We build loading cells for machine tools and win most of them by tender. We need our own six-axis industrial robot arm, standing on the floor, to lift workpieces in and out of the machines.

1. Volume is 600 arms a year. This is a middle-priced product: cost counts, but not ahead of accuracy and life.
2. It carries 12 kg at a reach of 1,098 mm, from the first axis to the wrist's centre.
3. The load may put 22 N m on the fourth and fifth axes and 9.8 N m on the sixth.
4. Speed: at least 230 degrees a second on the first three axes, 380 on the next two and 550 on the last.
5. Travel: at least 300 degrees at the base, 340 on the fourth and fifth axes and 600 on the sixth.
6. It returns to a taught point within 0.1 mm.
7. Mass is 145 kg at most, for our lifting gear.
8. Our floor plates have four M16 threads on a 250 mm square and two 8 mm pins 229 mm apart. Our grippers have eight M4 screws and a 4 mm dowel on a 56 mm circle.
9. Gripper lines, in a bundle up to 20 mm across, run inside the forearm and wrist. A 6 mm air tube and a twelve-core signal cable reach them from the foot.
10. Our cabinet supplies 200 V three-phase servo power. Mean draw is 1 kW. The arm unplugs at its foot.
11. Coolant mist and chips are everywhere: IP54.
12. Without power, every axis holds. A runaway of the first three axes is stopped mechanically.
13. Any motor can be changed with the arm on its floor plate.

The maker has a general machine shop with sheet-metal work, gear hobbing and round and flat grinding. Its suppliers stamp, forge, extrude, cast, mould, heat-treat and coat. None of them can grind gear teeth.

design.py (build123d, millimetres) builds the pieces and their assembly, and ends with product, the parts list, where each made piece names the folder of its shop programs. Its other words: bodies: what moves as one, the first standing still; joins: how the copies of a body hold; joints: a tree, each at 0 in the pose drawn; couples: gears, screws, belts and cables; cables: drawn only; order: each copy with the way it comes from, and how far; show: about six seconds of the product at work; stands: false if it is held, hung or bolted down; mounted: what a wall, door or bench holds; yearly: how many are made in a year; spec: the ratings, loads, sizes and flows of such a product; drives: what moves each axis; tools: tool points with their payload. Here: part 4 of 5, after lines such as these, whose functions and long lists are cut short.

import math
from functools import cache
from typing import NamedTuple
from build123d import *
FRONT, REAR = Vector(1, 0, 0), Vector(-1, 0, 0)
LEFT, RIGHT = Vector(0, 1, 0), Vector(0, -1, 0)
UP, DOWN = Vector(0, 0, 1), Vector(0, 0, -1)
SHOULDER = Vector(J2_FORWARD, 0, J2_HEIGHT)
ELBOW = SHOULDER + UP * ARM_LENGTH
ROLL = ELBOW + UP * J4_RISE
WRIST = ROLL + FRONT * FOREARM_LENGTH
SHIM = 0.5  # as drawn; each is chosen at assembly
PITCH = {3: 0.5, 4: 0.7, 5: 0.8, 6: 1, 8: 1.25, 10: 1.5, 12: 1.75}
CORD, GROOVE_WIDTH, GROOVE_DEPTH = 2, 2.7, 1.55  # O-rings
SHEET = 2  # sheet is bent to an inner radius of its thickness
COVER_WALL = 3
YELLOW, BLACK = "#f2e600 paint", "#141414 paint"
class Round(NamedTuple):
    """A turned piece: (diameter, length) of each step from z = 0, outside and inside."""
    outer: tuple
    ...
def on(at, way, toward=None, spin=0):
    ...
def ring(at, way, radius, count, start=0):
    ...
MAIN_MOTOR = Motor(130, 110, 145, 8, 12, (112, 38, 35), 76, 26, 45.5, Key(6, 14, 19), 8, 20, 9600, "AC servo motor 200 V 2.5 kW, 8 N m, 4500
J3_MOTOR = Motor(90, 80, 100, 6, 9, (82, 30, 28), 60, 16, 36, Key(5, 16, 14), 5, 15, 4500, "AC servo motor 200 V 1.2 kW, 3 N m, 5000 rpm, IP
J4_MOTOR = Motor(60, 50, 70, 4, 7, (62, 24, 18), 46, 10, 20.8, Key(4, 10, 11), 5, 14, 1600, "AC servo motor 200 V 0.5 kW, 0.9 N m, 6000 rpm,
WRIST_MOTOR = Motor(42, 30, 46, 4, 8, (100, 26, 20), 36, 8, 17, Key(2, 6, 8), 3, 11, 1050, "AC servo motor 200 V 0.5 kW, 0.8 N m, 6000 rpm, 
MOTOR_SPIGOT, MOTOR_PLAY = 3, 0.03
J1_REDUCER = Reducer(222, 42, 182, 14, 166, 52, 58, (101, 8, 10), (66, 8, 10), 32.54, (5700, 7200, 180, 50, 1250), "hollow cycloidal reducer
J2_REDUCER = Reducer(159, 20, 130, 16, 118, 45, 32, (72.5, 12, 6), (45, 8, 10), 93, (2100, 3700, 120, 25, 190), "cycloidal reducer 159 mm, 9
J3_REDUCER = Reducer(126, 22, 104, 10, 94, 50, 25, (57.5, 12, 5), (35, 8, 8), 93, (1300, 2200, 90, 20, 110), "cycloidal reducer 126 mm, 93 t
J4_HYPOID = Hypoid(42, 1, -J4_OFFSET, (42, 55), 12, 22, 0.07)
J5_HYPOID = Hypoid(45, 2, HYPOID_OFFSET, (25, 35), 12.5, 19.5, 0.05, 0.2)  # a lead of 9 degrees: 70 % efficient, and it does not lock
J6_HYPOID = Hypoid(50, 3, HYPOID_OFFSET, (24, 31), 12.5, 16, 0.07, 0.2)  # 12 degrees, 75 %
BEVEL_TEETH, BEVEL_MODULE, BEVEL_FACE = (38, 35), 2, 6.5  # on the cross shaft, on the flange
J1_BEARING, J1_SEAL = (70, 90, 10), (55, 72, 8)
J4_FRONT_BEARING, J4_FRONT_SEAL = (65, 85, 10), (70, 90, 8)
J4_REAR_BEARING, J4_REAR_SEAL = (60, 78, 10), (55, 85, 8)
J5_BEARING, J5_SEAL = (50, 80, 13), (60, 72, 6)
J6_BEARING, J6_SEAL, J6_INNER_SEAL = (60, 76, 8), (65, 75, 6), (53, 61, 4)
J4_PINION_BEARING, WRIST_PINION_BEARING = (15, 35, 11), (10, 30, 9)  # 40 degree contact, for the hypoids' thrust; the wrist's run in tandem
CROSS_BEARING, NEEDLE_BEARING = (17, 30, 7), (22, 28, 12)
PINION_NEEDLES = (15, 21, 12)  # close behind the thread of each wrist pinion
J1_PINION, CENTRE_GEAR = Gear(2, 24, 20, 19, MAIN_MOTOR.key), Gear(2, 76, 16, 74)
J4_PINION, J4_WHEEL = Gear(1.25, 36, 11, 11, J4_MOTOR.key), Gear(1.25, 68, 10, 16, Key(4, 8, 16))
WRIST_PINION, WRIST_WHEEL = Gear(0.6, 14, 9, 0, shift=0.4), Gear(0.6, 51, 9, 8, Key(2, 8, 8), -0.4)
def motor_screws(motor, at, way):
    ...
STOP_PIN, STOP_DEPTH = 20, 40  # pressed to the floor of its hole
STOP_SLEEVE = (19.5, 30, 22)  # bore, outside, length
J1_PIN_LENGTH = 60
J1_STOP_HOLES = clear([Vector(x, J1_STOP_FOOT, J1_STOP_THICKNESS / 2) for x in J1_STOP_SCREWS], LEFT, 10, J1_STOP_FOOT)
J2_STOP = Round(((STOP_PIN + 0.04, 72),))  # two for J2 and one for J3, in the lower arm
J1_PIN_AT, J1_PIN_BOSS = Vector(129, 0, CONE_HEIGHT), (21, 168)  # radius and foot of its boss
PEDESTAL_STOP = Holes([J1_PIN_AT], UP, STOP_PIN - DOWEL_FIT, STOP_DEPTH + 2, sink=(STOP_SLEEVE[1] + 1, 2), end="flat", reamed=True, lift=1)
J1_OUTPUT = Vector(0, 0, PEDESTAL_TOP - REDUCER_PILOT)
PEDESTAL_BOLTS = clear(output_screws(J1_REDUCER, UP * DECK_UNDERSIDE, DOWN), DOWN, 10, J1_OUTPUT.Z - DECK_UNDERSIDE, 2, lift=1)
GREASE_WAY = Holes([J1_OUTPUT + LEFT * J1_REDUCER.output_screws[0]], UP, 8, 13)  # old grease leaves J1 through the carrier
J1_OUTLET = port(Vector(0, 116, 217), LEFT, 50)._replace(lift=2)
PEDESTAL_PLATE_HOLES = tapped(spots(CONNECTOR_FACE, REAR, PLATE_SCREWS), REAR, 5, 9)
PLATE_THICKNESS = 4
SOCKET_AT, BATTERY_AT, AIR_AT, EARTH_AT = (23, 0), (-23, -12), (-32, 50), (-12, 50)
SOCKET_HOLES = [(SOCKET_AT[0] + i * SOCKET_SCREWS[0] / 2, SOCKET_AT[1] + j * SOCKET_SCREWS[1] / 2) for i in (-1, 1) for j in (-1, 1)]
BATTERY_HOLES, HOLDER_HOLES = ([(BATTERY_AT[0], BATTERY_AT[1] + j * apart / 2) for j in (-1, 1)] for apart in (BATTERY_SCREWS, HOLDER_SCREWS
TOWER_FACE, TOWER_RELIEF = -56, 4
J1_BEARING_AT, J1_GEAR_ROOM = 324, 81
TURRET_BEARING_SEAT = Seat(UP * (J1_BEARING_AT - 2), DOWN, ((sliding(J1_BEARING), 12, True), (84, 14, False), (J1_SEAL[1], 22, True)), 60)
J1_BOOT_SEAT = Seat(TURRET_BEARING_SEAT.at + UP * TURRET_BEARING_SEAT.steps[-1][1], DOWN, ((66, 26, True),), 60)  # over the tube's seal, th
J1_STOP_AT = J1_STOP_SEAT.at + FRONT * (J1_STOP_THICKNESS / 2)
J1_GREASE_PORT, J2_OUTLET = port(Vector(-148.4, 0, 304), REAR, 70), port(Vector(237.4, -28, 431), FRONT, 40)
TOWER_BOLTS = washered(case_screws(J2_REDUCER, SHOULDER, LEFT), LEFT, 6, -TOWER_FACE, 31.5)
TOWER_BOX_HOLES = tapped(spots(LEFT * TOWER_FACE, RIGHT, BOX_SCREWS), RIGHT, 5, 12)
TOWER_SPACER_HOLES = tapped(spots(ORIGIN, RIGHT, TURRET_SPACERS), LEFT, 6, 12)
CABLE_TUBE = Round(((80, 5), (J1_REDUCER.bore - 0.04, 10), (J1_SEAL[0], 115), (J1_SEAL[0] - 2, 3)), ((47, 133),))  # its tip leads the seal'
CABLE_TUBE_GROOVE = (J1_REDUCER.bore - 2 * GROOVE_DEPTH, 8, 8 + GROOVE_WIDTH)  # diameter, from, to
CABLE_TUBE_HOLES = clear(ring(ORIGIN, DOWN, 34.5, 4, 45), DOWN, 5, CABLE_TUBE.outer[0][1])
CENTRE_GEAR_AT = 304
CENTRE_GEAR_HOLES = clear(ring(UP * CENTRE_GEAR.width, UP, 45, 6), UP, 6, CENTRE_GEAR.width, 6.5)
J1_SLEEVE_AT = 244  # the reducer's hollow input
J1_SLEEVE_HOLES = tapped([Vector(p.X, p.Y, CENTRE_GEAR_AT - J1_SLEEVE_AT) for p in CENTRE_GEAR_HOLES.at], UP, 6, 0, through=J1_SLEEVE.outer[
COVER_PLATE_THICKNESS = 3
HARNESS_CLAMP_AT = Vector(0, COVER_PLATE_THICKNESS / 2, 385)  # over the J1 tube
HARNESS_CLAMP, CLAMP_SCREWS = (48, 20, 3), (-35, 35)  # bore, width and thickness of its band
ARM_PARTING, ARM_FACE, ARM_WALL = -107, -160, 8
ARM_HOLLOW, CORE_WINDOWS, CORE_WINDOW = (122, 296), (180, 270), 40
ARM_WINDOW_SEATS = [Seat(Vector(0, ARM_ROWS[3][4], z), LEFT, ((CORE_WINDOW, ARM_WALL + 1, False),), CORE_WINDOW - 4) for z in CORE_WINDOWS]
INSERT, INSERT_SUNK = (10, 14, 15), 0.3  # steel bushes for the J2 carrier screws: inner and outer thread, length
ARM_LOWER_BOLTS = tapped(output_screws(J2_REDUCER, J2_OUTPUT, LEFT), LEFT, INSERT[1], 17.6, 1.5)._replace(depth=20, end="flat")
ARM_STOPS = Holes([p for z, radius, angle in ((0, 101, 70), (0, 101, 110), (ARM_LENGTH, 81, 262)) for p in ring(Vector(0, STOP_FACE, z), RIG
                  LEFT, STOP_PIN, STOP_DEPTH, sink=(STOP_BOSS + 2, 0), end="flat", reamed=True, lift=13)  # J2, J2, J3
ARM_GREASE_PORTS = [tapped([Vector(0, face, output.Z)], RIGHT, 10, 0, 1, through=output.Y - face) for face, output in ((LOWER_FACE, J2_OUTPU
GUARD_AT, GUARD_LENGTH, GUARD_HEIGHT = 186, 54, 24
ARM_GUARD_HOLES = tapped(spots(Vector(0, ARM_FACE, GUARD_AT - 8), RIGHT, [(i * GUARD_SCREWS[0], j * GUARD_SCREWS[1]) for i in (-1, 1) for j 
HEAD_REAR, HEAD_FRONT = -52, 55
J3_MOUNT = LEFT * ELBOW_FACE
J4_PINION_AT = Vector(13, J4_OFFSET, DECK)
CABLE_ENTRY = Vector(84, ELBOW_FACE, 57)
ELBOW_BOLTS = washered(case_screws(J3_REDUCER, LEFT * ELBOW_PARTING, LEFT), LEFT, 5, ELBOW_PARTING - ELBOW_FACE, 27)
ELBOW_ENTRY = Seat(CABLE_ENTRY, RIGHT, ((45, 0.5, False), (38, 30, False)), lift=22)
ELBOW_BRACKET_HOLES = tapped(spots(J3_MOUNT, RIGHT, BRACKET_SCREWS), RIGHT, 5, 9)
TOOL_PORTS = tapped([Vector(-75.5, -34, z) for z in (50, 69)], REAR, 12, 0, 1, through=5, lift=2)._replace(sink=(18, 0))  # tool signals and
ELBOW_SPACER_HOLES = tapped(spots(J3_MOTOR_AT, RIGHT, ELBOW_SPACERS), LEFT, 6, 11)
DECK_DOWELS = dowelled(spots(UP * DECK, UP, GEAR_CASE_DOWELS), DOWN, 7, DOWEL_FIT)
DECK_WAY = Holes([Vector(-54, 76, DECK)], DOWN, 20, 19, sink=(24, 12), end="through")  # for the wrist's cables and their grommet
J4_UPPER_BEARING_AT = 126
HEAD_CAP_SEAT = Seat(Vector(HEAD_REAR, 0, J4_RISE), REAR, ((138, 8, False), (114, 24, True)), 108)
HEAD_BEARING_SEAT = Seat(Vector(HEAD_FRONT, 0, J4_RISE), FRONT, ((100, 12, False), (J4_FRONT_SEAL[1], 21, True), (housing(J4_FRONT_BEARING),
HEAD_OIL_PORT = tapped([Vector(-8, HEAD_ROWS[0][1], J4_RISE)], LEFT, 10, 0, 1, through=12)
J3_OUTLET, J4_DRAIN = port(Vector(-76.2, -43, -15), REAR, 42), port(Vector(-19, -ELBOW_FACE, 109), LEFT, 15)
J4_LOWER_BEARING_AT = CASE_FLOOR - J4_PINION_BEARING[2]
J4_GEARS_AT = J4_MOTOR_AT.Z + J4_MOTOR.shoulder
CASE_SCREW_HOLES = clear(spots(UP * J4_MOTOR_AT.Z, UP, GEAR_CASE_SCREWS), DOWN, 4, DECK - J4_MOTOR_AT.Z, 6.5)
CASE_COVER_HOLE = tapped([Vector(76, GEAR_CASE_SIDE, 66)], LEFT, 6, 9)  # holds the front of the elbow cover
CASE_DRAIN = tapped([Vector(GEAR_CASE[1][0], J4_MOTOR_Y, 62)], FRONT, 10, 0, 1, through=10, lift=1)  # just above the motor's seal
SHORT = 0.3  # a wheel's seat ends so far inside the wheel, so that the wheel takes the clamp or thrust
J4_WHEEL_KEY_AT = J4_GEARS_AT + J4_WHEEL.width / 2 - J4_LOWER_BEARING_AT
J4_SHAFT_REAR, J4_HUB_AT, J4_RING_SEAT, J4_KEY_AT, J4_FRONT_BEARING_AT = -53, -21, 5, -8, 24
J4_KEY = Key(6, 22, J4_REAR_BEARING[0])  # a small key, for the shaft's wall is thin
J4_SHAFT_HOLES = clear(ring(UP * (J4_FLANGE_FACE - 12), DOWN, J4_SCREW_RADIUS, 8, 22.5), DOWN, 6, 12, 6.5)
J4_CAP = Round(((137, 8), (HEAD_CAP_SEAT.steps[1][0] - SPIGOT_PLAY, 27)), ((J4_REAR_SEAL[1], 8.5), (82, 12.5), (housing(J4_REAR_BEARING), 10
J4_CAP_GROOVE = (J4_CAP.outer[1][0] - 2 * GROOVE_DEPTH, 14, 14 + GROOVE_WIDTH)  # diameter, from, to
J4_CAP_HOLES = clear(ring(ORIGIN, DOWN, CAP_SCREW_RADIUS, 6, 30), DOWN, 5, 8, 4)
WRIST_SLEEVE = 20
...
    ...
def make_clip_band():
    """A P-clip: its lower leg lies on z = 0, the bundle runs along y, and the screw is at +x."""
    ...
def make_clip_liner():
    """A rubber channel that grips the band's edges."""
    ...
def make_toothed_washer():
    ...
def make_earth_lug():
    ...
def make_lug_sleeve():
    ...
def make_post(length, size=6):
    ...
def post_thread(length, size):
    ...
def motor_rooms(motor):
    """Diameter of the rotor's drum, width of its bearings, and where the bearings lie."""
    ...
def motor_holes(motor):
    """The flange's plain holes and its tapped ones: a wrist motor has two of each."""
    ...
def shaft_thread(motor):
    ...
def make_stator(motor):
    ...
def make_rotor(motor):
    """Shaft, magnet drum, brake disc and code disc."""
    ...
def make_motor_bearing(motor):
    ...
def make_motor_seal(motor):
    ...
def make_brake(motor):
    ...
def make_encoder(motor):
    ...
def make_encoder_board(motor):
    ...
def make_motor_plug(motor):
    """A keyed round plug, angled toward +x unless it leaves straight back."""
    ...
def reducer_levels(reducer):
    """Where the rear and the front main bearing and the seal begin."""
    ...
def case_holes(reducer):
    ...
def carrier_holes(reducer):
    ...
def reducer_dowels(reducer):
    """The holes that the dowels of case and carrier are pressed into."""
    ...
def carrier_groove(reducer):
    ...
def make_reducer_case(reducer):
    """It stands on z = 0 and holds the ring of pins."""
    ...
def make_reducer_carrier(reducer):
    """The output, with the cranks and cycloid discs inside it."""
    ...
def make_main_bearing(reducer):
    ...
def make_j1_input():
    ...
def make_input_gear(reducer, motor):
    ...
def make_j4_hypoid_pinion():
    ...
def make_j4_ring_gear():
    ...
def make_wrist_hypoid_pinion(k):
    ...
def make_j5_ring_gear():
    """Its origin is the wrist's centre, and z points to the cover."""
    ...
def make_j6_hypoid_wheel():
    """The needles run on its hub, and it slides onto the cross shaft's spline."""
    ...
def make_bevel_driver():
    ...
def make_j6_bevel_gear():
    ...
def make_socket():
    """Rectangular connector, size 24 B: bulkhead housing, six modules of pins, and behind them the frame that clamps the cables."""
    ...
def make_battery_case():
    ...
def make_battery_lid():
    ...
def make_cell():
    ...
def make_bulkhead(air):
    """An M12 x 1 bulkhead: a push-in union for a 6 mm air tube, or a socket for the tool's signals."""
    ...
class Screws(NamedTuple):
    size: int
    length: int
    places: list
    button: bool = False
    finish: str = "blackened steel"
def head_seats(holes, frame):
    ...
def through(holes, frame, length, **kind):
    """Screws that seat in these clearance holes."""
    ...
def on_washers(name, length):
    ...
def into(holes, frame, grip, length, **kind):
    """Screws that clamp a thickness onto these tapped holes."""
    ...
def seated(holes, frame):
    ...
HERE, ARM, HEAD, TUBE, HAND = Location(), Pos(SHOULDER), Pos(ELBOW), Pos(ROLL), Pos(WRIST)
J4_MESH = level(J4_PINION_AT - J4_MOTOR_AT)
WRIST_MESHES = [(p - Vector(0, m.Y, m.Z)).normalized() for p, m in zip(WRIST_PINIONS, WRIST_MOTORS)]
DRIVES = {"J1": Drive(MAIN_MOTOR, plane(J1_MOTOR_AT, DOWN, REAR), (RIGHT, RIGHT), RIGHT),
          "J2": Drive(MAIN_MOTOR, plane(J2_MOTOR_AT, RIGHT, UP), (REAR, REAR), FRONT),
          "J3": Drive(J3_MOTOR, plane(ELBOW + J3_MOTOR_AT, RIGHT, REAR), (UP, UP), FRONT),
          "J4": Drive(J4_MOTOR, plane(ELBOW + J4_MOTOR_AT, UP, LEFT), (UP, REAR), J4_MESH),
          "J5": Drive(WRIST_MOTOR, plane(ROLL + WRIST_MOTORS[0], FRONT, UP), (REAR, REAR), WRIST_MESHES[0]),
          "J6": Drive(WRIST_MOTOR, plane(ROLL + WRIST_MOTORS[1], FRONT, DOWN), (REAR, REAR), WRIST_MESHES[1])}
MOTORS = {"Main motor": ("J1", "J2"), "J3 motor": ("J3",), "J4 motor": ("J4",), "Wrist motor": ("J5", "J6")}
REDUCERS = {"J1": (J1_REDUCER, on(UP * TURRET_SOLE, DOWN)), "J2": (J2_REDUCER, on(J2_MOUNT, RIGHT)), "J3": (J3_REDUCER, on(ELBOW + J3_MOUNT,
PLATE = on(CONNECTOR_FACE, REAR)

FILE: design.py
CENTRE = on(UP * CENTRE_GEAR_AT, UP, LEFT, 180 / CENTRE_GEAR.teeth)
TUBE_FOOT = Pos(J1_OUTPUT + DOWN * CABLE_TUBE.outer[0][1])
J4_STEM = on(ELBOW + Vector(J4_PINION_AT.X, J4_PINION_AT.Y, 0), UP, -J4_MESH, 180 / J4_WHEEL.teeth)
J4_AXIS, J6_AXIS, J5_AXIS = on(ROLL, FRONT), on(WRIST, FRONT), on(WRIST, RIGHT)
WRIST_STEMS = [on(WRIST + p + FRONT * WRIST_GEARS_AT, FRONT, -mesh, 180 / WRIST_WHEEL.teeth) for p, mesh in zip(WRIST_PINIONS, WRIST_MESHES)]
WRIST_BEARINGS = [stem * Pos(0, 0, THRUST_AT + k * WRIST_PINION_BEARING[2] - WRIST_GEARS_AT) for stem in WRIST_STEMS for k in range(4)]
J5_HUB, J5_RING = J5_AXIS * Pos(0, 0, -HUB_AT), J5_AXIS * Pos(0, 0, -J5_BEARING_AT - SEAL_RING.length)
HUB_BEARINGS = [J5_HUB * Pos(0, 0, z - CROSS_BEARING[2]) for z in (HUB.bore[0][1], HUB.length)]
CROSS = J5_AXIS * Pos(0, 0, -CROSS_SHAFT_AT)
J5_COVER = HAND * Location(J5_COVER_PLANE)
J6_NOSE, FLANGE = J6_AXIS * Pos(0, 0, NOSE_AT), J6_AXIS * Pos(0, 0, FLANGE_AT)
J4_SPINDLE, J4_BACK = J4_AXIS * Pos(0, 0, J4_SHAFT_REAR), J4_AXIS * Pos(0, 0, HEAD_REAR)
GUARD_PLACE = on(SHOULDER + Vector(0, ARM_FACE - GUARD_HEIGHT, GUARD_AT), RIGHT)
J1_STOP_PLACE, J1_PIN = on(J1_STOP_AT, REAR), Pos(J1_PIN_AT + DOWN * PEDESTAL_STOP.depth)
ARM_PINS = [place * Pos(0, 0, -STOP_DEPTH) for place in seated(ARM_STOPS, ARM)]
ARM_SLEEVES = [place * Pos(0, 0, J2_STOP.length - STOP_SLEEVE[2]) for place in ARM_PINS]
ELBOW_INLET = HEAD * on(CABLE_ENTRY + LEFT * ELBOW_ENTRY.steps[0][1], LEFT)
DECK_GROMMET, WALL_GROMMET = HEAD * on(DECK_WAY.at[0], UP), seated(FOREARM_CABLE_HOLE, TUBE)[0] * Rot(0, 0, 101)  # the second is turned so that the cables lie straight at J4's zero
GASKET_PLACE = TUBE * on(LEFT * SIDE_JOINT, RIGHT)
CLAMP_SADDLE, CLAMP_CAP = (Pos(HARNESS_CLAMP_AT) * Rot(0, 0, spin) for spin in (0, 180))
LANE = J4_BACK * Rot(0, 0, LANE_ANGLE)
CLIP_POST_PLACE = seated(CAP_GUIDE_HOLES, J4_BACK)[0] * Pos(0, 0, GUIDE_FLANGE)
CLIPS = [LANE * on(Vector(CLIP_RADIUS, 0, -GUIDE_FLANGE - CLIP_POST), DOWN, LEFT), TUBE * on(FOREARM_CLIP_AT, LEFT, DOWN)]  # on the elbow, and in the forearm
TURRET_POSTS = [place * Pos(0, 0, COVER_PLATE_THICKNESS) for place in seated(TOWER_SPACER_HOLES, HERE)]
ELBOW_POSTS = seated(ELBOW_SPACER_HOLES, HEAD)
TOOL_BULKHEADS = seated(TOOL_PORTS, HEAD)
OUTSIDE = PLATE * Pos(0, 0, PLATE_THICKNESS)
BATTERY = OUTSIDE * Pos(*BATTERY_AT)
EARTH = PLATE * on(Vector(*EARTH_AT), DOWN, RIGHT)
EARTH_LUG = EARTH * Pos(0, 0, TOOTHED_WASHER[2])
J4_NUT_FACE = J4_HUB_AT - J4_REAR_BEARING[2] - SHIM
COVER_WASHERS = {name: [place * Pos(0, 0, length + COVER_WALL) for place in posts] for name, posts, length in (("Turret", TURRET_POSTS, TURRET_POST), ("Elbow", ELBOW_POSTS, ELBOW_POST))}
COVER_WASHERS["Elbow"].append(seated(CASE_COVER_HOLE, HEAD)[0] * Pos(0, 0, COVER_WALL))
PINIONS = {"J1": J1_PINION, "J4": J4_PINION}
WASHERS = {axis: DRIVES[axis].rotor(DRIVES[axis].motor.shoulder + gear.width) for axis, gear in PINIONS.items()}
WHEEL_WASHERS = [stem * Rot(180, 0, 0) for stem in WRIST_STEMS]
PLAIN_WASHERS = {  # size, places
    "J2 case washer": (6, head_seats(TOWER_BOLTS, HERE)),
    "J3 case washer": (5, head_seats(ELBOW_BOLTS, HEAD)),
    "Clip washer": (5, [clip * Pos(CLIP_SCREW, 0, CLIP_LEGS) for clip in CLIPS]),
}


def motor_bolts(axis, length):
    drive = DRIVES[axis]
    return Screws(drive.motor.screw, length, [drive.stator * on(p, DOWN) for p in motor_screws(drive.motor, DOWN * drive.motor.flange, UP)])


def plate_screws(points, grip, length):
    return Screws(4, length, [OUTSIDE * Pos(x, y, grip) for x, y in points])


SCREWS = {
    "Centre gear screw": through(CENTRE_GEAR_HOLES, CENTRE, 16),
    "Cable tube screw": through(CABLE_TUBE_HOLES, TUBE_FOOT, 12),
    "J1 case screw": through(case_holes(J1_REDUCER), REDUCERS["J1"][1], 50),
    "J1 carrier screw": through(PEDESTAL_BOLTS, HERE, 40),
    "J1 stop screw": through(J1_STOP_HOLES, J1_STOP_PLACE, 30),
    "J1 motor screw": motor_bolts("J1", 25),
    "J1 end screw": Screws(8, 20, [WASHERS["J1"] * Pos(0, 0, LARGE_WASHER[8][2])]),
    "J2 case screw": on_washers("J2 case washer", 45),
    "J2 carrier screw": through(carrier_holes(J2_REDUCER)[0], REDUCERS["J2"][1], 65),
    "J2 motor screw": motor_bolts("J2", 25),
    "J2 end screw": Screws(8, 45, [DRIVES["J2"].rotor(MAIN_MOTOR.shoulder + INPUT_GEAR)]),
    "J3 case screw": on_washers("J3 case washer", 35),
    "J3 carrier screw": through(carrier_holes(J3_REDUCER)[0], REDUCERS["J3"][1], 70),
    "J3 motor screw": motor_bolts("J3", 20),
    "J3 end screw": Screws(5, 35, [DRIVES["J3"].rotor(J3_MOTOR.shoulder + INPUT_GEAR)]),
    "Gear case screw": through(CASE_SCREW_HOLES, HEAD, 25),
    "J4 motor screw": motor_bolts("J4", 12),
    "J4 end screw": Screws(5, 12, [WASHERS["J4"] * Pos(0, 0, LARGE_WASHER[5][2])], True),
    "J4 shaft screw": through(J4_SHAFT_HOLES, J4_SPINDLE, 16),
    "J4 cap screw": through(J4_CAP_HOLES, J4_BACK, 12, finish=YELLOW),
    "Guide screw": Screws(5, 10, head_seats(GUIDE_HOLES, J4_BACK)[1:], True),
    "Clip screw": on_washers("Clip washer", 10),
    "Wrist motor screw": through(FOREARM_MOTOR_HOLES, TUBE, 25),
    "Wrist end screw": Screws(WRIST_MOTOR.end_screw, 25, [DRIVES[axis].rotor(WRIST_MOTOR.shoulder + MOTOR_PINION.length) for axis in MOTORS["Wrist motor"]]),
    "Wrist wheel screw": Screws(4, 10, [place * Pos(0, 0, LARGE_WASHER[4][2]) for place in WHEEL_WASHERS], True),
    "Beam inner screw": through(BEAM_INNER_BOLTS, HAND, 25, finish=YELLOW),
    "Beam outer screw": into(BEAM_OUTER_HOLE, HAND, FOREARM_OUTER_HOLE.depth, 25),
    "Beam corner screw": into(BEAM_CORNER_HOLES, HAND, FOREARM_CORNER_HOLES.depth + WRIST_MOTOR.flange, 45),
    "Seal ring screw": through(SEAL_RING_HOLES, J5_RING, 8),
    "J5 ring screw": through(J5_RING_HOLES, J5_AXIS, 10),
    "Hub screw": through(HUB_FLANGE_HOLES, J5_HUB, 10),
    "Nose screw": through(NOSE_HOLES, J6_NOSE, 8, finish=YELLOW),
    "Flange screw": through(FLANGE_HOLES, FLANGE, 35),
    "J5 cover screw": through(J5_COVER_HOLES, J5_COVER, 10, finish=YELLOW),
    "Forearm cover screw": through(SIDE_COVER_HOLES, TUBE, 16, finish=YELLOW),
    "Plate screw": into(PEDESTAL_PLATE_HOLES, HERE, PLATE_THICKNESS, 10, button=True),
    "Socket screw": plate_screws(SOCKET_HOLES, SOCKET_FLANGE[2], 8),
    "Battery screw": plate_screws(BATTERY_HOLES, 2 * BATTERY_FLANGE[1], 12),
    "Holder screw": plate_screws(HOLDER_HOLES, BATTERY_FLANGE[1], 8),
    "Earth screw": Screws(4, 6, [EARTH_LUG * Pos(0, 0, LUG_RING[2])], True, "brass"),
    "Cable box screw": into(TOWER_BOX_HOLES, HERE, SHEET, 12, button=True, finish=YELLOW),
    "Harness clamp screw": through(clamp_holes(False), CLAMP_CAP, 16),
    "Guard screw": into(ARM_GUARD_HOLES, ARM, SHEET, 8, button=True, finish=YELLOW),
    "Bracket screw": into(ELBOW_BRACKET_HOLES, HEAD, SHEET, 10, button=True, finish=YELLOW),
    **{f"{name} cover screw": Screws(6, 12, [place * Pos(0, 0, LARGE_WASHER[6][2]) for place in places], True, YELLOW) for name, places in COVER_WASHERS.items()},
}
BEARINGS = {  # size, places, kind
    "Centre gear bearing": (J1_BEARING, [Pos(0, 0, J1_BEARING_AT)], "thin section bearing 6814"),
    "J4 front bearing": (J4_FRONT_BEARING, [J4_AXIS * Pos(0, 0, J4_FRONT_BEARING_AT)], "angular contact bearing 71813"),
    "J4 rear bearing": (J4_REAR_BEARING, [J4_AXIS * Pos(0, 0, J4_HUB_AT - J4_REAR_BEARING[2])], "angular contact bearing 71812"),
    "J4 pinion bearing": (J4_PINION_BEARING, [J4_STEM * Pos(0, 0, J4_UPPER_BEARING_AT)], "angular contact bearing 7202 B"),
    "J4 tail bearing": (J4_PINION_BEARING, [J4_STEM * Pos(0, 0, J4_LOWER_BEARING_AT)], "angular contact bearing 7202 B"),
    "Wrist pinion bearing": (WRIST_PINION_BEARING, WRIST_BEARINGS, "angular contact bearing 7200 B, matched for tandem"),
    "Cross shaft bearing": (CROSS_BEARING, HUB_BEARINGS, "BEARING 6903"),
    "J5 bearing": (J5_BEARING, [J5_AXIS * Pos(0, 0, -J5_BEARING_AT)], "crossed roller bearing"),
    "J6 bearing": (J6_BEARING, [J6_AXIS * Pos(0, 0, J6_BEARING_AT)], "crossed roller bearing"),
}
SHIMS = {  # bore and outside, places; they set backlash and preload
    "J4 tail shim": ((25, 35), [J4_STEM * Pos(0, 0, J4_LOWER_BEARING_AT - SHIM)]),
    "J4 wheel shim": ((15, 21), [J4_STEM * Pos(0, 0, J4_GEARS_AT - SHIM)]),
    "J4 ring shim": ((60, 66), [J4_AXIS * Pos(0, 0, z) for z in (J4_RING_SEAT - SHIM, J4_HUB_AT, J4_NUT_FACE)]),
    "J5 ring shim": ((50, 62), [J5_AXIS * Pos(0, 0, J5_BEARING[2] - J5_BEARING_AT)]),
    "Cross shaft shim": ((17, 24), [HUB_BEARINGS[0] * Pos(0, 0, -SHIM), J5_AXIS * Pos(0, 0, HUB_END)]),
    "J6 bevel shim": ((60, 65), [J6_AXIS * Pos(0, 0, J6_BEARING_AT - SHIM)]),
}
SEALS = {  # size, and the place of the air side
    "J1 tube seal": (J1_SEAL, on(UP * (TURRET_BEARING_SEAT.at.Z + TURRET_BEARING_SEAT.steps[-1][1]), DOWN)),
    "J4 front seal": (J4_FRONT_SEAL, on(ROLL + FRONT * (HEAD_FRONT - HEAD_BEARING_SEAT.steps[0][1]), REAR)),
    "J4 rear seal": (J4_REAR_SEAL, J4_BACK * Pos(0, 0, J4_CAP.bore[0][1] - J4_REAR_SEAL[2])),
    "J5 seal": (J5_SEAL, J5_RING),
    "J6 outer seal": (J6_SEAL, on(WRIST + FRONT * (NOSE_AT + NOSE.length - 1), REAR)),
    "J6 inner seal": (J6_INNER_SEAL, J6_AXIS * Pos(0, 0, J6_INNER_SEAL_AT)),
}
SUNK = CORD / 2 - GROOVE_DEPTH  # of an O-ring's middle under its face
O_RINGS = {  # bore, places
    **{f"{axis} case O-ring": (reducer.pilot - 3, [place * Pos(0, 0, -3 - GROOVE_WIDTH / 2)]) for axis, (reducer, place) in REDUCERS.items()},
    **{f"{axis} carrier O-ring": (math.ceil(carrier_groove(reducer).inner + 0.1), [place * Pos(0, 0, reducer.face + SUNK)]) for axis, (reducer, place) in REDUCERS.items()},
    **{f"{name} O-ring": (DRIVES[axes[0]].motor.pilot + 3, [DRIVES[axis].rotor(SUNK) for axis in axes]) for name, axes in MOTORS.items()},
    "Cable tube O-ring": (J1_REDUCER.bore - 3, [TUBE_FOOT * Pos(0, 0, sum(CABLE_TUBE_GROOVE[1:]) / 2)]),
    "Grease way O-ring": (GREASE_RING, [Pos(GREASE_WAY.at[0] - UP * SUNK)]),
    "J4 cap O-ring": (HEAD_CAP_SEAT.steps[1][0] - 3, [J4_BACK * Pos(0, 0, sum(J4_CAP_GROOVE[1:]) / 2)]),
    "J5 cover O-ring": (J5_COVER_GROOVE.inner + 1, [J5_COVER * Pos(0, 0, -SUNK)]),
}
KEYED = {
    **{f"{name} key": (DRIVES[axes[0]].motor.key, [DRIVES[axis].rotor(DRIVES[axis].motor.key_at) for axis in axes]) for name, axes in MOTORS.items()},
    "J4 wheel key": (J4_WHEEL.key, [J4_STEM * Pos(0, 0, J4_LOWER_BEARING_AT + J4_WHEEL_KEY_AT)]),
    "J4 ring key": (J4_KEY, [J4_AXIS * Pos(0, 0, J4_KEY_AT)]),
    "Wrist wheel key": (WRIST_WHEEL.key, [stem * Pos(0, 0, WRIST_WHEEL.width / 2) for stem in WRIST_STEMS]),
    "Bevel key": (BEVEL_KEY, [CROSS * Pos(0, 0, BEVEL_KEY_AT)]),
}
PORTS = ((HERE, (J1_GREASE_PORT, J1_OUTLET, J2_OUTLET)), (ARM, ARM_GREASE_PORTS), (HEAD, (HEAD_OIL_PORT, J3_OUTLET, J4_DRAIN, CASE_DRAIN)), (HAND, (*BEAM_PORTS, *WRIST_PORTS)))
PLUGS = [seated(hole, frame)[0] for frame, holes in PORTS for hole in holes]  # each gear room has two or more, and one lies at its lowest

DOWELS = {  # where each crosses its joint
    "Dowel": [*seated(DECK_DOWELS, HEAD), *seated(FOREARM_DOWELS, TUBE)],
    **{f"{axis} {part} dowel": seated(holes, place) for axis, (reducer, place) in REDUCERS.items() for part, holes in zip(("case", "carrier"), reducer_dowels(reducer))},
    "J4 shaft dowel": seated(FOREARM_SHAFT_DOWEL, TUBE),
    "Hub dowel": [HAND * on(WRIST_HUB_DOWEL.at, WRIST_HUB_DOWEL.way)],
    "J5 ring dowel": seated(HUB_END_DOWELS, J5_HUB),
}


def screws(name):
    size, length, places, button, _ = SCREWS[name]
    return [place * make_screw(size, length, button) for place in places]


def washers(name):
    size, places = PLAIN_WASHERS[name]
    return [place * make_washer(size, False) for place in places]


def dowels(name):
    return [place * Pos(0, 0, -6) * make_dowel() for place in DOWELS[name]]


def rings(name, inner):
    size, places, _ = BEARINGS[name]
    return [place * make_bearing_ring(size, inner) for place in places]


def shims(name):
    size, places = SHIMS[name]
    return [place * make_shim(*size) for place in places]


def seal(name):
    (bore, outer, width), place = SEALS[name]
    return place * make_seal((bore, outer + SEAL_GRIP, width))


def o_rings(name):
    bore, places = O_RINGS[name]
    return [place * make_o_ring(bore) for place in places]


def keys(name):
    key, places = KEYED[name]
    return [place * on(FRONT * key.floor, FRONT, UP) * make_key(key) for place in places]


def motor_parts(name, make):
    """The copies of one part in all motors of a size."""
    def places(drive):
        if make is make_motor_bearing:
            return [drive.stator * Pos(0, 0, z) for z in motor_rooms(drive.motor)[2]]
        if make is make_motor_seal:
            return [drive.stator * Pos(0, 0, -MOTOR_SPIGOT)]
        return drive.plugs if make is make_motor_plug else [drive.rotor() if make is make_rotor else drive.stator]
    return [place * make(DRIVES[axis].motor) for axis in MOTORS[name] for place in places(DRIVES[axis])]


def reducer_parts(axis, make):
    reducer, place = REDUCERS[axis]
    rear, front, lip = reducer_levels(reducer)
    if make is make_seal:
        return [place * on(UP * (lip + 6), DOWN) * make_seal((reducer.carrier, reducer.carrier + 7, 6))]
    return [place * Pos(0, 0, z) * make(reducer) for z in ((rear, front) if make is make_main_bearing else (0,))]


if __name__ == "__main__":
    assembly = Compound(children=[
        HERE * make_pedestal(),  # Pedestal-1
        PLATE * make_connector_plate(),  # Connector plate-1
        OUTSIDE * Pos(*SOCKET_AT) * make_socket(),  # Robot socket-1
        BATTERY * make_battery_case(),  # Battery case-1
        BATTERY * make_battery_lid(),  # Battery lid-1
        *[BATTERY * Pos(p) * make_cell() for p in ring(UP * (BATTERY_FLANGE[1] - CELL[1]), UP, CELL_PITCH / math.sqrt(2), 4, 45)],  # Backup cell
        *[place * make_bulkhead(True) for place in (OUTSIDE * Pos(*AIR_AT), TOOL_BULKHEADS[1])],  # Air union
        *screws("Plate screw"),  # Plate screw
        *screws("Socket screw"),  # Socket screw
        *screws("Battery screw"),  # Battery screw
        *screws("Holder screw"),  # Holder screw
        *screws("Earth screw"),  # Earth screw
        EARTH * make_toothed_washer(),  # Earth washer-1
        EARTH_LUG * make_earth_lug(),  # Earth lug-1
        EARTH_LUG * make_lug_sleeve(),  # Earth lug sleeve-1

        *reducer_parts("J1", make_reducer_case),  # J1 reducer case
        *reducer_parts("J1", make_reducer_carrier),  # J1 reducer carrier
        *reducer_parts("J1", make_main_bearing),  # J1 reducer bearing
        *reducer_parts("J1", make_seal),  # J1 reducer seal
        *o_rings("J1 case O-ring"),  # J1 case O-ring
        *o_rings("J1 carrier O-ring"),  # J1 carrier O-ring
        *o_rings("Grease way O-ring"),  # Grease way O-ring
        *screws("J1 case screw"),  # J1 case screw
        *screws("J1 carrier screw"),  # J1 carrier screw
        *dowels("J1 case dowel"),  # J1 case dowel
        *dowels("J1 carrier dowel"),  # J1 carrier dowel
        CENTRE * Pos(0, 0, J1_SLEEVE_AT - CENTRE_GEAR_AT) * make_j1_input(),  # J1 reducer input-1
        CENTRE * make_centre_gear(),  # Centre gear-1
        *rings("Centre gear bearing", True),  # Centre gear bearing inner
        *rings("Centre gear bearing", False),  # Centre gear bearing outer
        TUBE_FOOT * make_cable_tube(),  # Cable tube-1
        *o_rings("Cable tube O-ring"),  # Cable tube O-ring
        *[TUBE_FOOT * end * make_tube_grommet() for end in (HERE, on(UP * CABLE_TUBE.length, DOWN))],  # Tube grommet
        seal("J1 tube seal"),  # J1 tube seal-1
        Pos(J1_BOOT_SEAT.at) * make_j1_boot(),  # J1 boot-1
        HERE * make_turret(),  # Turret-1
        *motor_parts("Main motor", make_stator),  # Main motor stator
        *motor_parts("Main motor", make_rotor),  # Main motor rotor
        *motor_parts("Main motor", make_motor_bearing),  # Main motor bearing
        *motor_parts("Main motor", make_motor_seal),  # Main motor seal
        *motor_parts("Main motor", make_brake),  # Main motor brake
        *motor_parts("Main motor", make_encoder),  # Main motor encoder
        *motor_parts("Main motor", make_encoder_board),  # Main motor encoder board
        *motor_parts("Main motor", make_motor_plug),  # Main motor plug
        *keys("Main motor key"),  # Main motor key
        *o_rings("Main motor O-ring"),  # Main motor O-ring
        DRIVES["J1"].rotor(MAIN_MOTOR.shoulder) * make_j1_pinion(),  # J1 pinion-1
        WASHERS["J1"] * make_washer(8),  # J1 washer-1
        *screws("Centre gear screw"),  # Centre gear screw
        *screws("Cable tube screw"),  # Cable tube screw
        J1_STOP_PLACE * make_j1_stop(),  # J1 stop-1
        J1_PIN * make_j1_pin(),  # J1 stop pin-1
        J1_PIN * Pos(0, 0, STOP_DEPTH) * make_stop_sleeve(),  # J1 stop sleeve-1
        *screws("J1 stop screw"),  # J1 stop screw
        *screws("J1 motor screw"),  # J1 motor screw
        *screws("J1 end screw"),  # J1 end screw
        on(LEFT * COVER_PLATE_THICKNESS, RIGHT) * make_cover_plate(),  # Cover plate-1
        CLAMP_SADDLE * make_clamp_half(True),  # Harness clamp saddle-1
        CLAMP_CAP * make_clamp_half(False),  # Harness clamp cap-1
        CLAMP_SADDLE * make_harness_bush(),  # Harness bush-1
        *screws("Harness clamp screw"),  # Harness clamp screw
        on(LEFT * TOWER_FACE, RIGHT) * make_cable_box(),  # Cable box-1
        HERE * make_turret_cover(),  # Turret cover-1
        *[place * make_post(TURRET_POST) for place in TURRET_POSTS],  # Turret post
        *screws("Cable box screw"),  # Cable box screw
        *[place * make_washer(6) for place in COVER_WASHERS["Turret"]],  # Turret cover washer
        *screws("Turret cover screw"),  # Turret cover screw
        *[place * make_taper_plug() for place in PLUGS],  # Taper plug

        *reducer_parts("J2", make_reducer_case),  # J2 reducer case
        *reducer_parts("J2", make_reducer_carrier),  # J2 reducer carrier
        *reducer_parts("J2", make_main_bearing),  # J2 reducer bearing
        *reducer_parts("J2", make_seal),  # J2 reducer seal
        *o_rings("J2 case O-ring"),  # J2 case O-ring
        *o_rings("J2 carrier O-ring"),  # J2 carrier O-ring
        *screws("J2 case screw"),  # J2 case screw
        *washers("J2 case washer"),  # J2 case washer
        *screws("J2 carrier screw"),  # J2 carrier screw
        *dowels("J2 case dowel"),  # J2 case dowel
        *dowels("J2 carrier dowel"),  # J2 carrier dowel
        DRIVES["J2"].rotor(MAIN_MOTOR.shoulder) * make_input_gear(J2_REDUCER, MAIN_MOTOR),  # J2 reducer input-1
        *[place * make_j2_stop() for place in ARM_PINS[:2]],  # J2 stop
        *[place * make_stop_sleeve() for place in ARM_SLEEVES[:2]],  # J2 stop sleeve
        ARM_PINS[2] * make_j2_stop(),  # J3 stop-1
        ARM_SLEEVES[2] * make_stop_sleeve(),  # J3 stop sleeve-1
        ARM * make_lower_arm(),  # Lower arm-1
        *[place * Pos(0, 0, -INSERT_SUNK) * make_insert() for place in seated(ARM_LOWER_BOLTS, ARM)],  # Thread insert
        *[ARM * on(seat.at, LEFT) * make_hole_plug() for seat in ARM_WINDOW_SEATS],  # Core plug
        GUARD_PLACE * make_cable_guard(),  # Cable guard-1
        *screws("J2 motor screw"),  # J2 motor screw
        *screws("J2 end screw"),  # J2 end screw
        *screws("Guard screw"),  # Guard screw

        *reducer_parts("J3", make_reducer_case),  # J3 reducer case
        *reducer_parts("J3", make_reducer_carrier),  # J3 reducer carrier
        *reducer_parts("J3", make_main_bearing),  # J3 reducer bearing
        *reducer_parts("J3", make_seal),  # J3 reducer seal
        *o_rings("J3 case O-ring"),  # J3 case O-ring
        *o_rings("J3 carrier O-ring"),  # J3 carrier O-ring
        *screws("J3 case screw"),  # J3 case screw
        *washers("J3 case washer"),  # J3 case washer
        *screws("J3 carrier screw"),  # J3 carrier screw
        *dowels("J3 case dowel"),  # J3 case dowel
        *dowels("J3 carrier dowel"),  # J3 carrier dowel
        DRIVES["J3"].rotor(J3_MOTOR.shoulder) * make_input_gear(J3_REDUCER, J3_MOTOR),  # J3 reducer input-1
        *motor_parts("J3 motor", make_stator),  # J3 motor stator
        *motor_parts("J3 motor", make_rotor),  # J3 motor rotor
        *motor_parts("J3 motor", make_motor_bearing),  # J3 motor bearing
        *motor_parts("J3 motor", make_motor_seal),  # J3 motor seal
        *motor_parts("J3 motor", make_brake),  # J3 motor brake
        *motor_parts("J3 motor", make_encoder),  # J3 motor encoder
        *motor_parts("J3 motor", make_encoder_board),  # J3 motor encoder board
        *motor_parts("J3 motor", make_motor_plug),  # J3 motor plug
        *keys("J3 motor key"),  # J3 motor key
        *o_rings("J3 motor O-ring"),  # J3 motor O-ring
        HEAD * make_elbow_housing(),  # Elbow housing-1
        HEAD * make_elbow_cover(),  # Elbow cover-1
        HEAD * on(J3_MOUNT, RIGHT) * make_elbow_bracket(),  # Elbow bracket-1
        *[place * make_post(ELBOW_POST) for place in ELBOW_POSTS],  # Elbow post
        TOOL_BULKHEADS[0] * make_bulkhead(False),  # Tool socket-1
        ELBOW_INLET * make_elbow_grommet(),  # Elbow grommet-1
        DECK_GROMMET * make_deck_grommet(),  # Deck grommet-1
        *screws("J3 motor screw"),  # J3 motor screw
        *screws("J3 end screw"),  # J3 end screw
        *screws("Bracket screw"),  # Bracket screw
        *[place * make_washer(6) for place in COVER_WASHERS["Elbow"]],  # Elbow cover washer
        *screws("Elbow cover screw"),  # Elbow cover screw

        *motor_parts("J4 motor", make_stator),  # J4 motor stator
        *motor_parts("J4 motor", make_rotor),  # J4 motor rotor
        *motor_parts("J4 motor", make_motor_bearing),  # J4 motor bearing
        *motor_parts("J4 motor", make_motor_seal),  # J4 motor seal
        *motor_parts("J4 motor", make_brake),  # J4 motor brake
        *motor_parts("J4 motor", make_encoder),  # J4 motor encoder
        *motor_parts("J4 motor", make_encoder_board),  # J4 motor encoder board
        *motor_parts("J4 motor", make_motor_plug),  # J4 motor plug
        *keys("J4 motor key"),  # J4 motor key
        *o_rings("J4 motor O-ring"),  # J4 motor O-ring
        DRIVES["J4"].rotor(J4_MOTOR.shoulder) * make_j4_pinion(),  # J4 pinion-1
        WASHERS["J4"] * make_washer(5),  # J4 washer-1
        HEAD * make_j4_gear_case(),  # J4 gear case-1
        *dowels("Dowel"),  # Dowel
        *dowels("J4 shaft dowel"),  # J4 shaft dowel
        J4_STEM * Pos(0, 0, J4_LOWER_BEARING_AT) * make_j4_hypoid_pinion(),  # J4 hypoid pinion-1
        J4_STEM * Pos(0, 0, J4_GEARS_AT) * make_j4_wheel(),  # J4 wheel-1
        J4_AXIS * make_j4_ring_gear(),  # J4 ring gear-1
        J4_SPINDLE * make_j4_shaft(),  # J4 shaft-1
        J4_BACK * make_j4_cap(),  # J4 cap-1
        J4_AXIS * Pos(0, 0, J4_NUT_FACE - KM12[2]) * make_shaft_nut(KM12),  # J4 shaft nut-1
        *shims("J4 tail shim"),  # J4 tail shim
        *shims("J4 wheel shim"),  # J4 wheel shim
        *shims("J4 ring shim"),  # J4 ring shim
        *rings("J4 pinion bearing", True),  # J4 pinion bearing inner
        *rings("J4 pinion bearing", False),  # J4 pinion bearing outer
        *rings("J4 tail bearing", True),  # J4 tail bearing inner
        *rings("J4 tail bearing", False),  # J4 tail bearing outer
        *rings("J4 front bearing", True),  # J4 front bearing inner
        *rings("J4 front bearing", False),  # J4 front bearing outer
        *rings("J4 rear bearing", True),  # J4 rear bearing inner
        *rings("J4 rear bearing", False),  # J4 rear bearing outer
        seal("J4 front seal"),  # J4 front seal-1
        seal("J4 rear seal"),  # J4 rear seal-1
        *o_rings("J4 cap O-ring"),  # J4 cap O-ring
        *keys("J4 wheel key"),  # J4 wheel key
        *keys("J4 ring key"),  # J4 ring key
        *screws("Gear case screw"),  # Gear case screw
        *screws("J4 motor screw"),  # J4 motor screw
        *screws("J4 end screw"),  # J4 end screw
        *screws("J4 shaft screw"),  # J4 shaft screw
        *screws("J4 cap screw"),  # J4 cap screw
        J4_BACK * make_j4_cable_guide(),  # J4 cable guide-1
        *screws("Guide screw"),  # Guide screw
        CLIP_POST_PLACE * make_post(CLIP_POST, 5),  # Clip post-1
        *[place * make_clip_band() for place in CLIPS],  # Clip band
        *[place * make_clip_liner() for place in CLIPS],  # Clip liner
        *washers("Clip washer"),  # Clip washer
        *screws("Clip screw"),  # Clip screw

        TUBE * make_forearm(),  # Forearm-1
        TUBE * make_forearm_cover(),  # Forearm cover-1
        GASKET_PLACE * make_forearm_gasket(),  # Forearm gasket-1
        *[GASKET_PLACE * Pos(x, z) * make_shim(*GASKET_RING, GASKET_GAP) for x, z in SIDE_SCREWS],  # Gasket ring
        WALL_GROMMET * make_wall_grommet(),  # Forearm grommet-1
        *motor_parts("Wrist motor", make_stator),  # Wrist motor stator
        *motor_parts("Wrist motor", make_rotor),  # Wrist motor rotor
        *motor_parts("Wrist motor", make_motor_bearing),  # Wrist motor bearing
        *motor_parts("Wrist motor", make_motor_seal),  # Wrist motor seal
        *motor_parts("Wrist motor", make_brake),  # Wrist motor brake
        *motor_parts("Wrist motor", make_encoder),  # Wrist motor encoder
        *motor_parts("Wrist motor", make_encoder_board),  # Wrist motor encoder board
        *motor_parts("Wrist motor", make_motor_plug),  # Wrist motor plug
        *keys("Wrist motor key"),  # Wrist motor key
        *o_rings("Wrist motor O-ring"),  # Wrist motor O-ring
        *[DRIVES[axis].rotor(WRIST_MOTOR.shoulder) * make_wrist_pinion() for axis in MOTORS["Wrist motor"]],  # Wrist pinion
        *[stem * make_wrist_wheel() for stem in WRIST_STEMS],  # Wrist wheel
        *[stem * Pos(0, 0, WRIST_WHEEL.width) * make_wrist_spacer() for stem in WRIST_STEMS],  # Wrist spacer
        *[place * make_washer(4) for place in WHEEL_WASHERS],  # Wrist washer
        *keys("Wrist wheel key"),  # Wrist wheel key
        HAND * make_wrist_beam(),  # Wrist beam-1
        WRIST_STEMS[0] * Pos(0, 0, SHORT) * make_wrist_hypoid_pinion(0),  # J5 hypoid pinion-1
        WRIST_STEMS[1] * Pos(0, 0, SHORT) * make_wrist_hypoid_pinion(1),  # J6 hypoid pinion-1
        *rings("Wrist pinion bearing", True),  # Wrist pinion bearing inner
        *rings("Wrist pinion bearing", False),  # Wrist pinion bearing outer
        *[stem * Pos(0, 0, THRUST_AT - KM0[2] - WRIST_GEARS_AT) * make_shaft_nut(KM0) for stem in WRIST_STEMS],  # Pinion nut
        *[stem * Pos(0, 0, PINION_NEEDLES_END - PINION_NEEDLES[2] - WRIST_GEARS_AT) * make_needle_bearing(PINION_NEEDLES) for stem in WRIST_STEMS],  # Pinion needle bearing
        *[on(p + WRIST, FRONT) * make_pinion_keeper() for p in BEAM_PINION_BORES.at],  # Pinion keeper
        *screws("Wrist motor screw"),  # Wrist motor screw
        *screws("Wrist end screw"),  # Wrist end screw
        *screws("Wrist wheel screw"),  # Wrist wheel screw
        *screws("Beam inner screw"),  # Beam inner screw
        *screws("Beam outer screw"),  # Beam outer screw
        *screws("Beam corner screw"),  # Beam corner screw
        *screws("Forearm cover screw"),  # Forearm cover screw

        *rings("J5 bearing", True),  # J5 bearing inner
        *rings("J5 bearing", False),  # J5 bearing outer
        J5_RING * make_j5_seal_ring(),  # J5 seal ring-1
        seal("J5 seal"),  # J5 seal-1
        J5_HUB * make_j5_hub(),  # J5 hub-1
        J5_AXIS * make_j5_ring_gear(),  # J5 ring gear-1
        *shims("J5 ring shim"),  # J5 ring shim
        J5_AXIS * Pos(0, 0, NEEDLE_AT) * make_needle_bearing(NEEDLE_BEARING),  # Needle bearing-1
        J5_COVER * make_j5_cover(),  # J5 cover-1
        *o_rings("J5 cover O-ring"),  # J5 cover O-ring
        HAND * make_wrist_housing(),  # Wrist housing-1
        *screws("Seal ring screw"),  # Seal ring screw
        *screws("J5 ring screw"),  # J5 ring screw
        *screws("Hub screw"),  # Hub screw
        *dowels("Hub dowel"),  # Hub dowel
        *dowels("J5 ring dowel"),  # J5 ring dowel
        *screws("J5 cover screw"),  # J5 cover screw

        CROSS * make_cross_shaft(),  # Cross shaft-1
        *rings("Cross shaft bearing", True),  # Cross shaft bearing inner
        *rings("Cross shaft bearing", False),  # Cross shaft bearing outer
        J5_HUB * Pos(0, 0, HUB.bore[0][1]) * make_hub_spacer(),  # Hub spacer-1
        *shims("Cross shaft shim"),  # Cross shaft shim
        *keys("Bevel key"),  # Bevel key
        J5_AXIS * make_j6_hypoid_wheel(),  # J6 hypoid wheel-1
        J5_AXIS * Pos(0, 0, CROSS_NUT_AT) * make_shaft_nut(KM1),  # Cross shaft nut-1
        J5_AXIS * make_bevel_driver(),  # Bevel driver-1
        J6_AXIS * make_j6_bevel_gear(),  # J6 bevel gear-1
        *shims("J6 bevel shim"),  # J6 bevel shim
        *rings("J6 bearing", True),  # J6 bearing inner
        *rings("J6 bearing", False),  # J6 bearing outer
        J6_NOSE * make_j6_nose(),  # J6 nose-1
        J6_AXIS * Pos(0, 0, J6_BEARING_AT - BACKING_THICKNESS) * make_j6_backing_ring(),  # J6 backing ring-1
        seal("J6 outer seal"),  # J6 outer seal-1
        seal("J6 inner seal"),  # J6 inner seal-1
        FLANGE * make_tool_flange(),  # Tool flange-1
        *screws("Nose screw"),  # Nose screw
        *screws("Flange screw"),  # Flange screw
    ])


# ================================================================ the product
def threads(*features):
    return [{"male": False, "d": holes.d, "pitch": holes.pitch, "from": list(p), "to": list(p - holes.way * holes.thread)} for holes in features if holes.thread for p in holes.at]


def thread(male, d, pitch, z0, z1):
    return [{"male": male, "d": d, "pitch": pitch, "from": [0, 0, z0], "to": [0, 0, z1]}]


def made(name, material, finish, **more):
    return {name: {"folder": name.lower().replace(" ", "_"), "material": material, "finish": finish, **more}}


def bought(name, material, finish, grams, tapped_holes=()):
    return {"bought": name, "material": material, "finish": finish, "grams": round(grams, 1), **({"threads": tapped_holes} if tapped_holes else {})}


def motor_pieces(name):
    motor = DRIVES[MOTORS[name][0]].motor
    parts = {"stator": ("aluminium, electrical steel and copper", "black paint", 0.5, threads(*motor_holes(motor))),
             "rotor": ("steel and rare-earth magnets", "ground steel", 0.26, threads(shaft_thread(motor))),
             "bearing": ("bearing steel", "ground steel", 0.012), "seal": ("rubber", "black rubber", 1.6 / motor.grams), "brake": ("steel and copper", "dark grey paint", 0.19),
             "encoder": ("PBT", "#c8201a plastic", 0.012), "encoder board": ("FR4", "#1f7a3a plastic", 0.004), "plug": ("PA66", "black plastic", 0.005)}
    return {f"{name} {part}": bought(motor.name, material, finish, share * motor.grams, *more) for part, (material, finish, share, *more) in parts.items()}


def reducer_pieces(axis):
    reducer = REDUCERS[axis][0]
    parts = {"case": ("alloy steel", BLACK if axis == "J1" else YELLOW, threads(case_holes(reducer))), "carrier": ("alloy steel", "ground steel", threads(*carrier_holes(reducer))),
             "bearing": ("bearing steel", "ground steel", ()), "seal": ("rubber", "black rubber", ()), "input": ("case-hardened steel", "ground steel", threads(J1_SLEEVE_HOLES) * (axis == "J1"))}
    return {f"{axis} reducer {part}": bought(reducer.name, material, finish, grams, holes) for (part, (material, finish, holes)), grams in zip(parts.items(), reducer.grams)}


def bearing_pieces(name):
    size, _, kind = BEARINGS[name]
    if size == CROSS_BEARING:
        return {f"{name} {part}": {"bought": kind} for part in ("inner", "outer")}
    grams = 0.0046 * (size[1] ** 2 - size[0] ** 2) * size[2]
    return {f"{name} {part}": bought("{}, {} x {} x {}".format(kind, *size), "bearing steel", "ground steel", share * grams) for part, share in (("inner", 0.3), ("outer", 0.7))}


def gear_set(name, grams, tapped_holes=()):
    return bought(name, "case-hardened steel", "ground steel", grams, tapped_holes)


def hypoid(gear):
    return f"hypoid gear set, lapped pinion and face gear, module {gear.module:.2f}, {gear.teeth} to {gear.starts}"


CAST = "aluminium A356"  # the foundry heat-treats it to T6 before it is machined
SHAFT_STEEL = "alloy steel 42CrMo4"  # bought quenched and tempered
# The gears of J1 and J4 run at 11 and 13 m/s and at 540 MPa or less: they are hobbed to size in tempered steel, and no quench follows.
# The wrist's bear 970 MPa and are case-hardened: they run at 2.6 m/s, and their growth takes 0.015 of a backlash of 0.05
FAST_GEAR_STEEL, WRIST_GEAR_STEEL = SHAFT_STEEL, "case-hardening steel 16MnCr5"
LIGHT, STEEL_SHEET, STEEL_PLATE = "aluminium 6061-T6", "steel DC01", "structural steel S355"
BEVEL_SET, BATTERY_BOX = "bevel gear set, module {}, {} and {} teeth, lapped".format(BEVEL_MODULE, *BEVEL_TEETH), "panel battery holder with lid and resettable fuse, 4 x AA, 6 V"
PINION_THREADS = threads(WRIST_PINION_THREAD) + thread(True, KM0[0], 0.75, WRIST_PINION_SHANK[0][1], Round(WRIST_PINION_SHANK[:2]).length)
PIPE_CLAMP, P_CLIP = "two-screw pipe clamp {} mm, band {} x {}, M6 weld nuts".format(*HARNESS_CLAMP), f"P-clip {WRIST_SLEEVE} mm with a long tab, band {CLIP_WIDTHS[0]} wide, rubber-lined steel, M5"
LUG = "crimp ring terminal M4, blue, 1.5-2.5 mm2"
PIECES = {
    **made("Pedestal", "cast iron", BLACK),
    **made("Turret", CAST, YELLOW), **made("Lower arm", CAST, YELLOW), **made("Elbow housing", CAST, YELLOW), **made("Forearm", CAST, YELLOW),
    **made("Wrist beam", CAST, YELLOW, threads=threads(BEAM_KEEPER_THREADS)), **made("Wrist housing", CAST, YELLOW),
    **made("Forearm cover", CAST, YELLOW), **made("J5 cover", CAST, YELLOW),
    **made("Turret cover", "ABS V0", "#f2e600 plastic"), **made("Elbow cover", "ABS V0", "#f2e600 plastic"), **made("J4 cable guide", "acetal (POM)", "black plastic"),
    **made("J1 boot", "rubber NBR", "black rubber"),
    **made("J4 gear case", LIGHT, "aluminium"), **made("J4 cap", LIGHT, YELLOW), **made("J5 seal ring", LIGHT, YELLOW), **made("J6 nose", LIGHT, YELLOW),
    **made("Cable tube", "steel C45", "blackened steel"), **made("J4 shaft", SHAFT_STEEL, "blackened steel"), **made("J5 hub", SHAFT_STEEL, YELLOW),
    **made("Cross shaft", SHAFT_STEEL, "ground steel"), **made("Tool flange", SHAFT_STEEL, "blackened steel"),
    **made("Wrist spacer", "steel C45", "steel"), **made("Hub spacer", "steel C45", "steel"),
    **made("Pinion keeper", "steel C45", "steel", threads=thread(True, BEAM_KEEPER_THREADS.d, BEAM_KEEPER_THREADS.pitch, 0, KEEPER_LENGTH)),

    **made("Centre gear", FAST_GEAR_STEEL, "steel"), **made("J1 pinion", FAST_GEAR_STEEL, "steel"), **made("J4 pinion", FAST_GEAR_STEEL, "steel"),
    **made("J4 wheel", FAST_GEAR_STEEL, "steel"), **made("Wrist pinion", WRIST_GEAR_STEEL, "steel"), **made("Wrist wheel", WRIST_GEAR_STEEL, "steel"),
    **made("Connector plate", "mild steel S235", BLACK), **made("Cover plate", STEEL_PLATE, YELLOW), **made("Cable box", STEEL_SHEET, YELLOW),
    **made("Cable guard", STEEL_SHEET, YELLOW), **made("Elbow bracket", STEEL_SHEET, YELLOW),
    **made("J1 stop", STEEL_PLATE, BLACK), **made("J2 stop", STEEL_PLATE, "zinc steel"), **made("J3 stop", STEEL_PLATE, "zinc steel", folder="j2_stop"),
    **made("J6 backing ring", STEEL_PLATE, "steel"), **made("Forearm gasket", "foam", "black rubber"),
    **{piece: entry for name in MOTORS for piece, entry in motor_pieces(name).items()},
    **{piece: entry for axis in REDUCERS for piece, entry in reducer_pieces(axis).items()},
    **{piece: entry for name in BEARINGS for piece, entry in bearing_pieces(name).items()},
    **{name: bought("rotary shaft seal {} x {} x {}, type A, fkm".format(*size), "rubber", "black rubber", 0.0016 * (size[1] ** 2 - size[0] ** 2) * size[2]) for name, (size, _) in SEALS.items()},
    **{name: bought(f"shim ring {bore} x {outer} x {SHIM}, steel", "steel", "steel", 0.0062 * (outer ** 2 - bore ** 2) * SHIM) for name, ((bore, outer), _) in SHIMS.items()},
    **{name: {"bought": f"ORING {bore}x{CORD}"} for name, (bore, _) in O_RINGS.items()},
    **{name: bought(f"parallel key DIN6885 A {key.width} x {key.width} x {key.length}, steel C45", "steel", "steel", 0.0075 * key.width ** 2 * key.length) for name, (key, _) in KEYED.items()},
    **{name: {"bought": f"{'ISO7380' if s.button else 'ISO4762'} M{s.size}x{s.length}", "finish": s.finish} for name, s in SCREWS.items()},
    **{name: bought("large washer ISO7093 M{}, {} x {}, zinc steel".format(size, *LARGE_WASHER[size][1:]), "steel", "zinc steel", grams)
       for name, size, grams in (("J1 washer", 8, 6), ("J4 washer", 5, 1.2), ("Wrist washer", 4, 0.8), ("Turret cover washer", 6, 2.8), ("Elbow cover washer", 6, 2.8))},
    **{name: {"bought": f"ISO7089 M{size}", "finish": "blackened steel"} for name, (size, _) in PLAIN_WASHERS.items()},  # hardened, 300 HV
    **{name: bought(f"male-female hexagon standoff M{size} x {length:g} + {STUD}, {POST_HEXAGON} across flats, steel", "steel", "zinc steel", 0.67 * length,
                    thread(True, size, PITCH[size], 0, -STUD) + threads(post_thread(length, size)))
       for name, length, size in (("Turret post", TURRET_POST, 6), ("Elbow post", ELBOW_POST, 6), ("Clip post", CLIP_POST, 5))},
    "Thread insert": bought("solid thread insert M{} in M{} x 1.5, {} long, hardened steel".format(*INSERT), "steel", "zinc steel", 9,
                            thread(True, INSERT[1], ARM_LOWER_BOLTS.pitch, 0, -INSERT[2]) + thread(False, INSERT[0], PITCH[INSERT[0]], 0, -INSERT[2])),
    # The hypoid and bevel sets are bought as lapped pairs: a gear maker cuts them to these sizes
    "J4 hypoid pinion": gear_set(hypoid(J4_HYPOID), 210),
    "J4 ring gear": gear_set(hypoid(J4_HYPOID), 935),
    "J5 hypoid pinion": gear_set(hypoid(J5_HYPOID), 115, PINION_THREADS), "J5 ring gear": gear_set(hypoid(J5_HYPOID), 143),
    "J6 hypoid pinion": gear_set(hypoid(J6_HYPOID), 115, PINION_THREADS), "J6 hypoid wheel": gear_set(hypoid(J6_HYPOID), 130, threads(J6_PULLER_HOLES)),
    "Bevel driver": gear_set(BEVEL_SET, 150), "J6 bevel gear": gear_set(BEVEL_SET, 360, threads(J6_BEVEL_HOLES)),
    **{name: bought(f"bearing lock nut {kind}, M{size[0]}x{pitch}, self-locking", "steel", "steel", grams, thread(False, size[0], pitch, 0, size[2]))
       for name, kind, size, pitch, grams in (("J4 shaft nut", "KM12", KM12, 2, 170), ("Cross shaft nut", "KM1", KM1, 1, 7), ("Pinion nut", "KM0", KM0, 0.75, 4))},
    "Gasket ring": bought("shim ring {} x {} x {}, steel".format(*GASKET_RING, GASKET_GAP), "steel", "steel", 0.3),
    **{name: bought("drawn cup needle bearing HK{0}{2}, {0} x {1} x {2}".format(*size), "bearing steel", "steel", grams)
       for name, size, grams in (("Needle bearing", NEEDLE_BEARING, 15), ("Pinion needle bearing", PINION_NEEDLES, 11))},
    **{name: {"bought": "ISO2338 4x12"} for name in DOWELS}, "Backup cell": {"bought": "CELL AA"},
    "Taper plug": bought("taper screw plug DIN906 M10x1, steel, hexagon socket 5", "steel", YELLOW, 4, thread(True, TAPER_PLUG[0], 1, 0, -TAPER_PLUG[1])),
    "Core plug": bought(f"snap-in hole plug {CORE_WINDOW} mm, flat head", "LDPE", "#f2e600 plastic", 4),
    "J1 stop pin": bought(f"hardened dowel pin {STOP_PIN} m6 x {J1_PIN_LENGTH}, steel, ISO 8734", "steel", "blackened steel", 148),
    **{f"{axis} stop sleeve": bought("urethane buffer sleeve {} x {} x {}, 90 Shore A".format(*STOP_SLEEVE), "TPU", finish, 11)
       for axis, finish in (("J1", "black plastic"), ("J2", "#f2e600 plastic"), ("J3", "#f2e600 plastic"))},
    "Tube grommet": bought("slit edge grommet for a 47 mm tube, 43 mm bore", "rubber NBR", "black rubber", 10),
    "Harness clamp saddle": bought(PIPE_CLAMP, "steel", "zinc steel", 58, threads(clamp_holes(True))), "Harness clamp cap": bought(PIPE_CLAMP, "steel", "zinc steel", 52),
    "Harness bush": bought(f"slit cable clamp insert, {HARNESS_CLAMP[0]} mm, fourteen ways", "rubber NBR", "black rubber", 28),
    "Clip band": bought(P_CLIP, "zinc steel", "zinc steel", 7.7), "Clip liner": {**bought(P_CLIP, "rubber", "black rubber", 2.1), "flexible": True},
    "Elbow grommet": bought(f"slit cable entry grommet for a 38 mm hole and a {BUNDLE} mm sleeve", "rubber NBR", "black rubber", 6),
    "Deck grommet": bought("slit cable entry insert for a 24 mm hole, four ways", "rubber NBR", "black rubber", 5),  # the ways are punched to suit the harness
    "Forearm grommet": bought("slit cable entry grommet for a 24 mm hole, four ways, 5 mm panel", "rubber NBR", "black rubber", 4),
    "Earth washer": bought("serrated lock washer DIN6798 A M4", "spring steel", "zinc steel", 0.2),
    "Earth lug": bought(LUG, "copper, tinned", "tin", 0.7), "Earth lug sleeve": bought(LUG, "pvc", "blue plastic", 0.1),
    "Robot socket": bought("rectangular bulkhead connector size 24 B, modular, 9 x 40 A and 24 x 10 A at 400 V, 36 x 4 A, earth, cable clamp", "aluminium and polycarbonate", "dark grey paint", 480),
    "Battery case": bought(BATTERY_BOX, "ABS", "black plastic", 30), "Battery lid": bought(BATTERY_BOX, "ABS", "black plastic", 9),
    "Air union": bought("push-in bulkhead union M12x1, 6 mm tube, 10 bar", "brass", "nickel", 20, thread(True, 12, 1, 0, -10)),
    "Tool socket": bought("circular connector M12 A, 12 pins, panel, M12x1, 30 V, 1.5 A", "brass", "nickel", 20, thread(True, 12, 1, 0, -10)),
}
COUNT = {**{name: len(s.places) for name, s in SCREWS.items()}, **{f"{name} {part}": len(places) for name, (_, places, _) in BEARINGS.items() for part in ("inner", "outer")},
         **{name: len(places) for name, (_, places) in (SHIMS | O_RINGS | PLAIN_WASHERS).items()}, **{name: len(places) for name, places in DOWELS.items()},
         **{f"{axis} reducer bearing": 2 for axis in REDUCERS}, "Backup cell": 4, "Turret post": 2, "Elbow post": 2, "Core plug": 2, "Pinion keeper": 2, "J2 stop": 2, "J2 stop sleeve": 2,
         "Wrist wheel key": 2, "Pinion needle bearing": 2, "Tube grommet": 2, "Thread insert": len(ARM_LOWER_BOLTS.at),
         "Gasket ring": len(SIDE_SCREWS), **{f"{name} cover washer": len(places) for name, places in COVER_WASHERS.items()}}
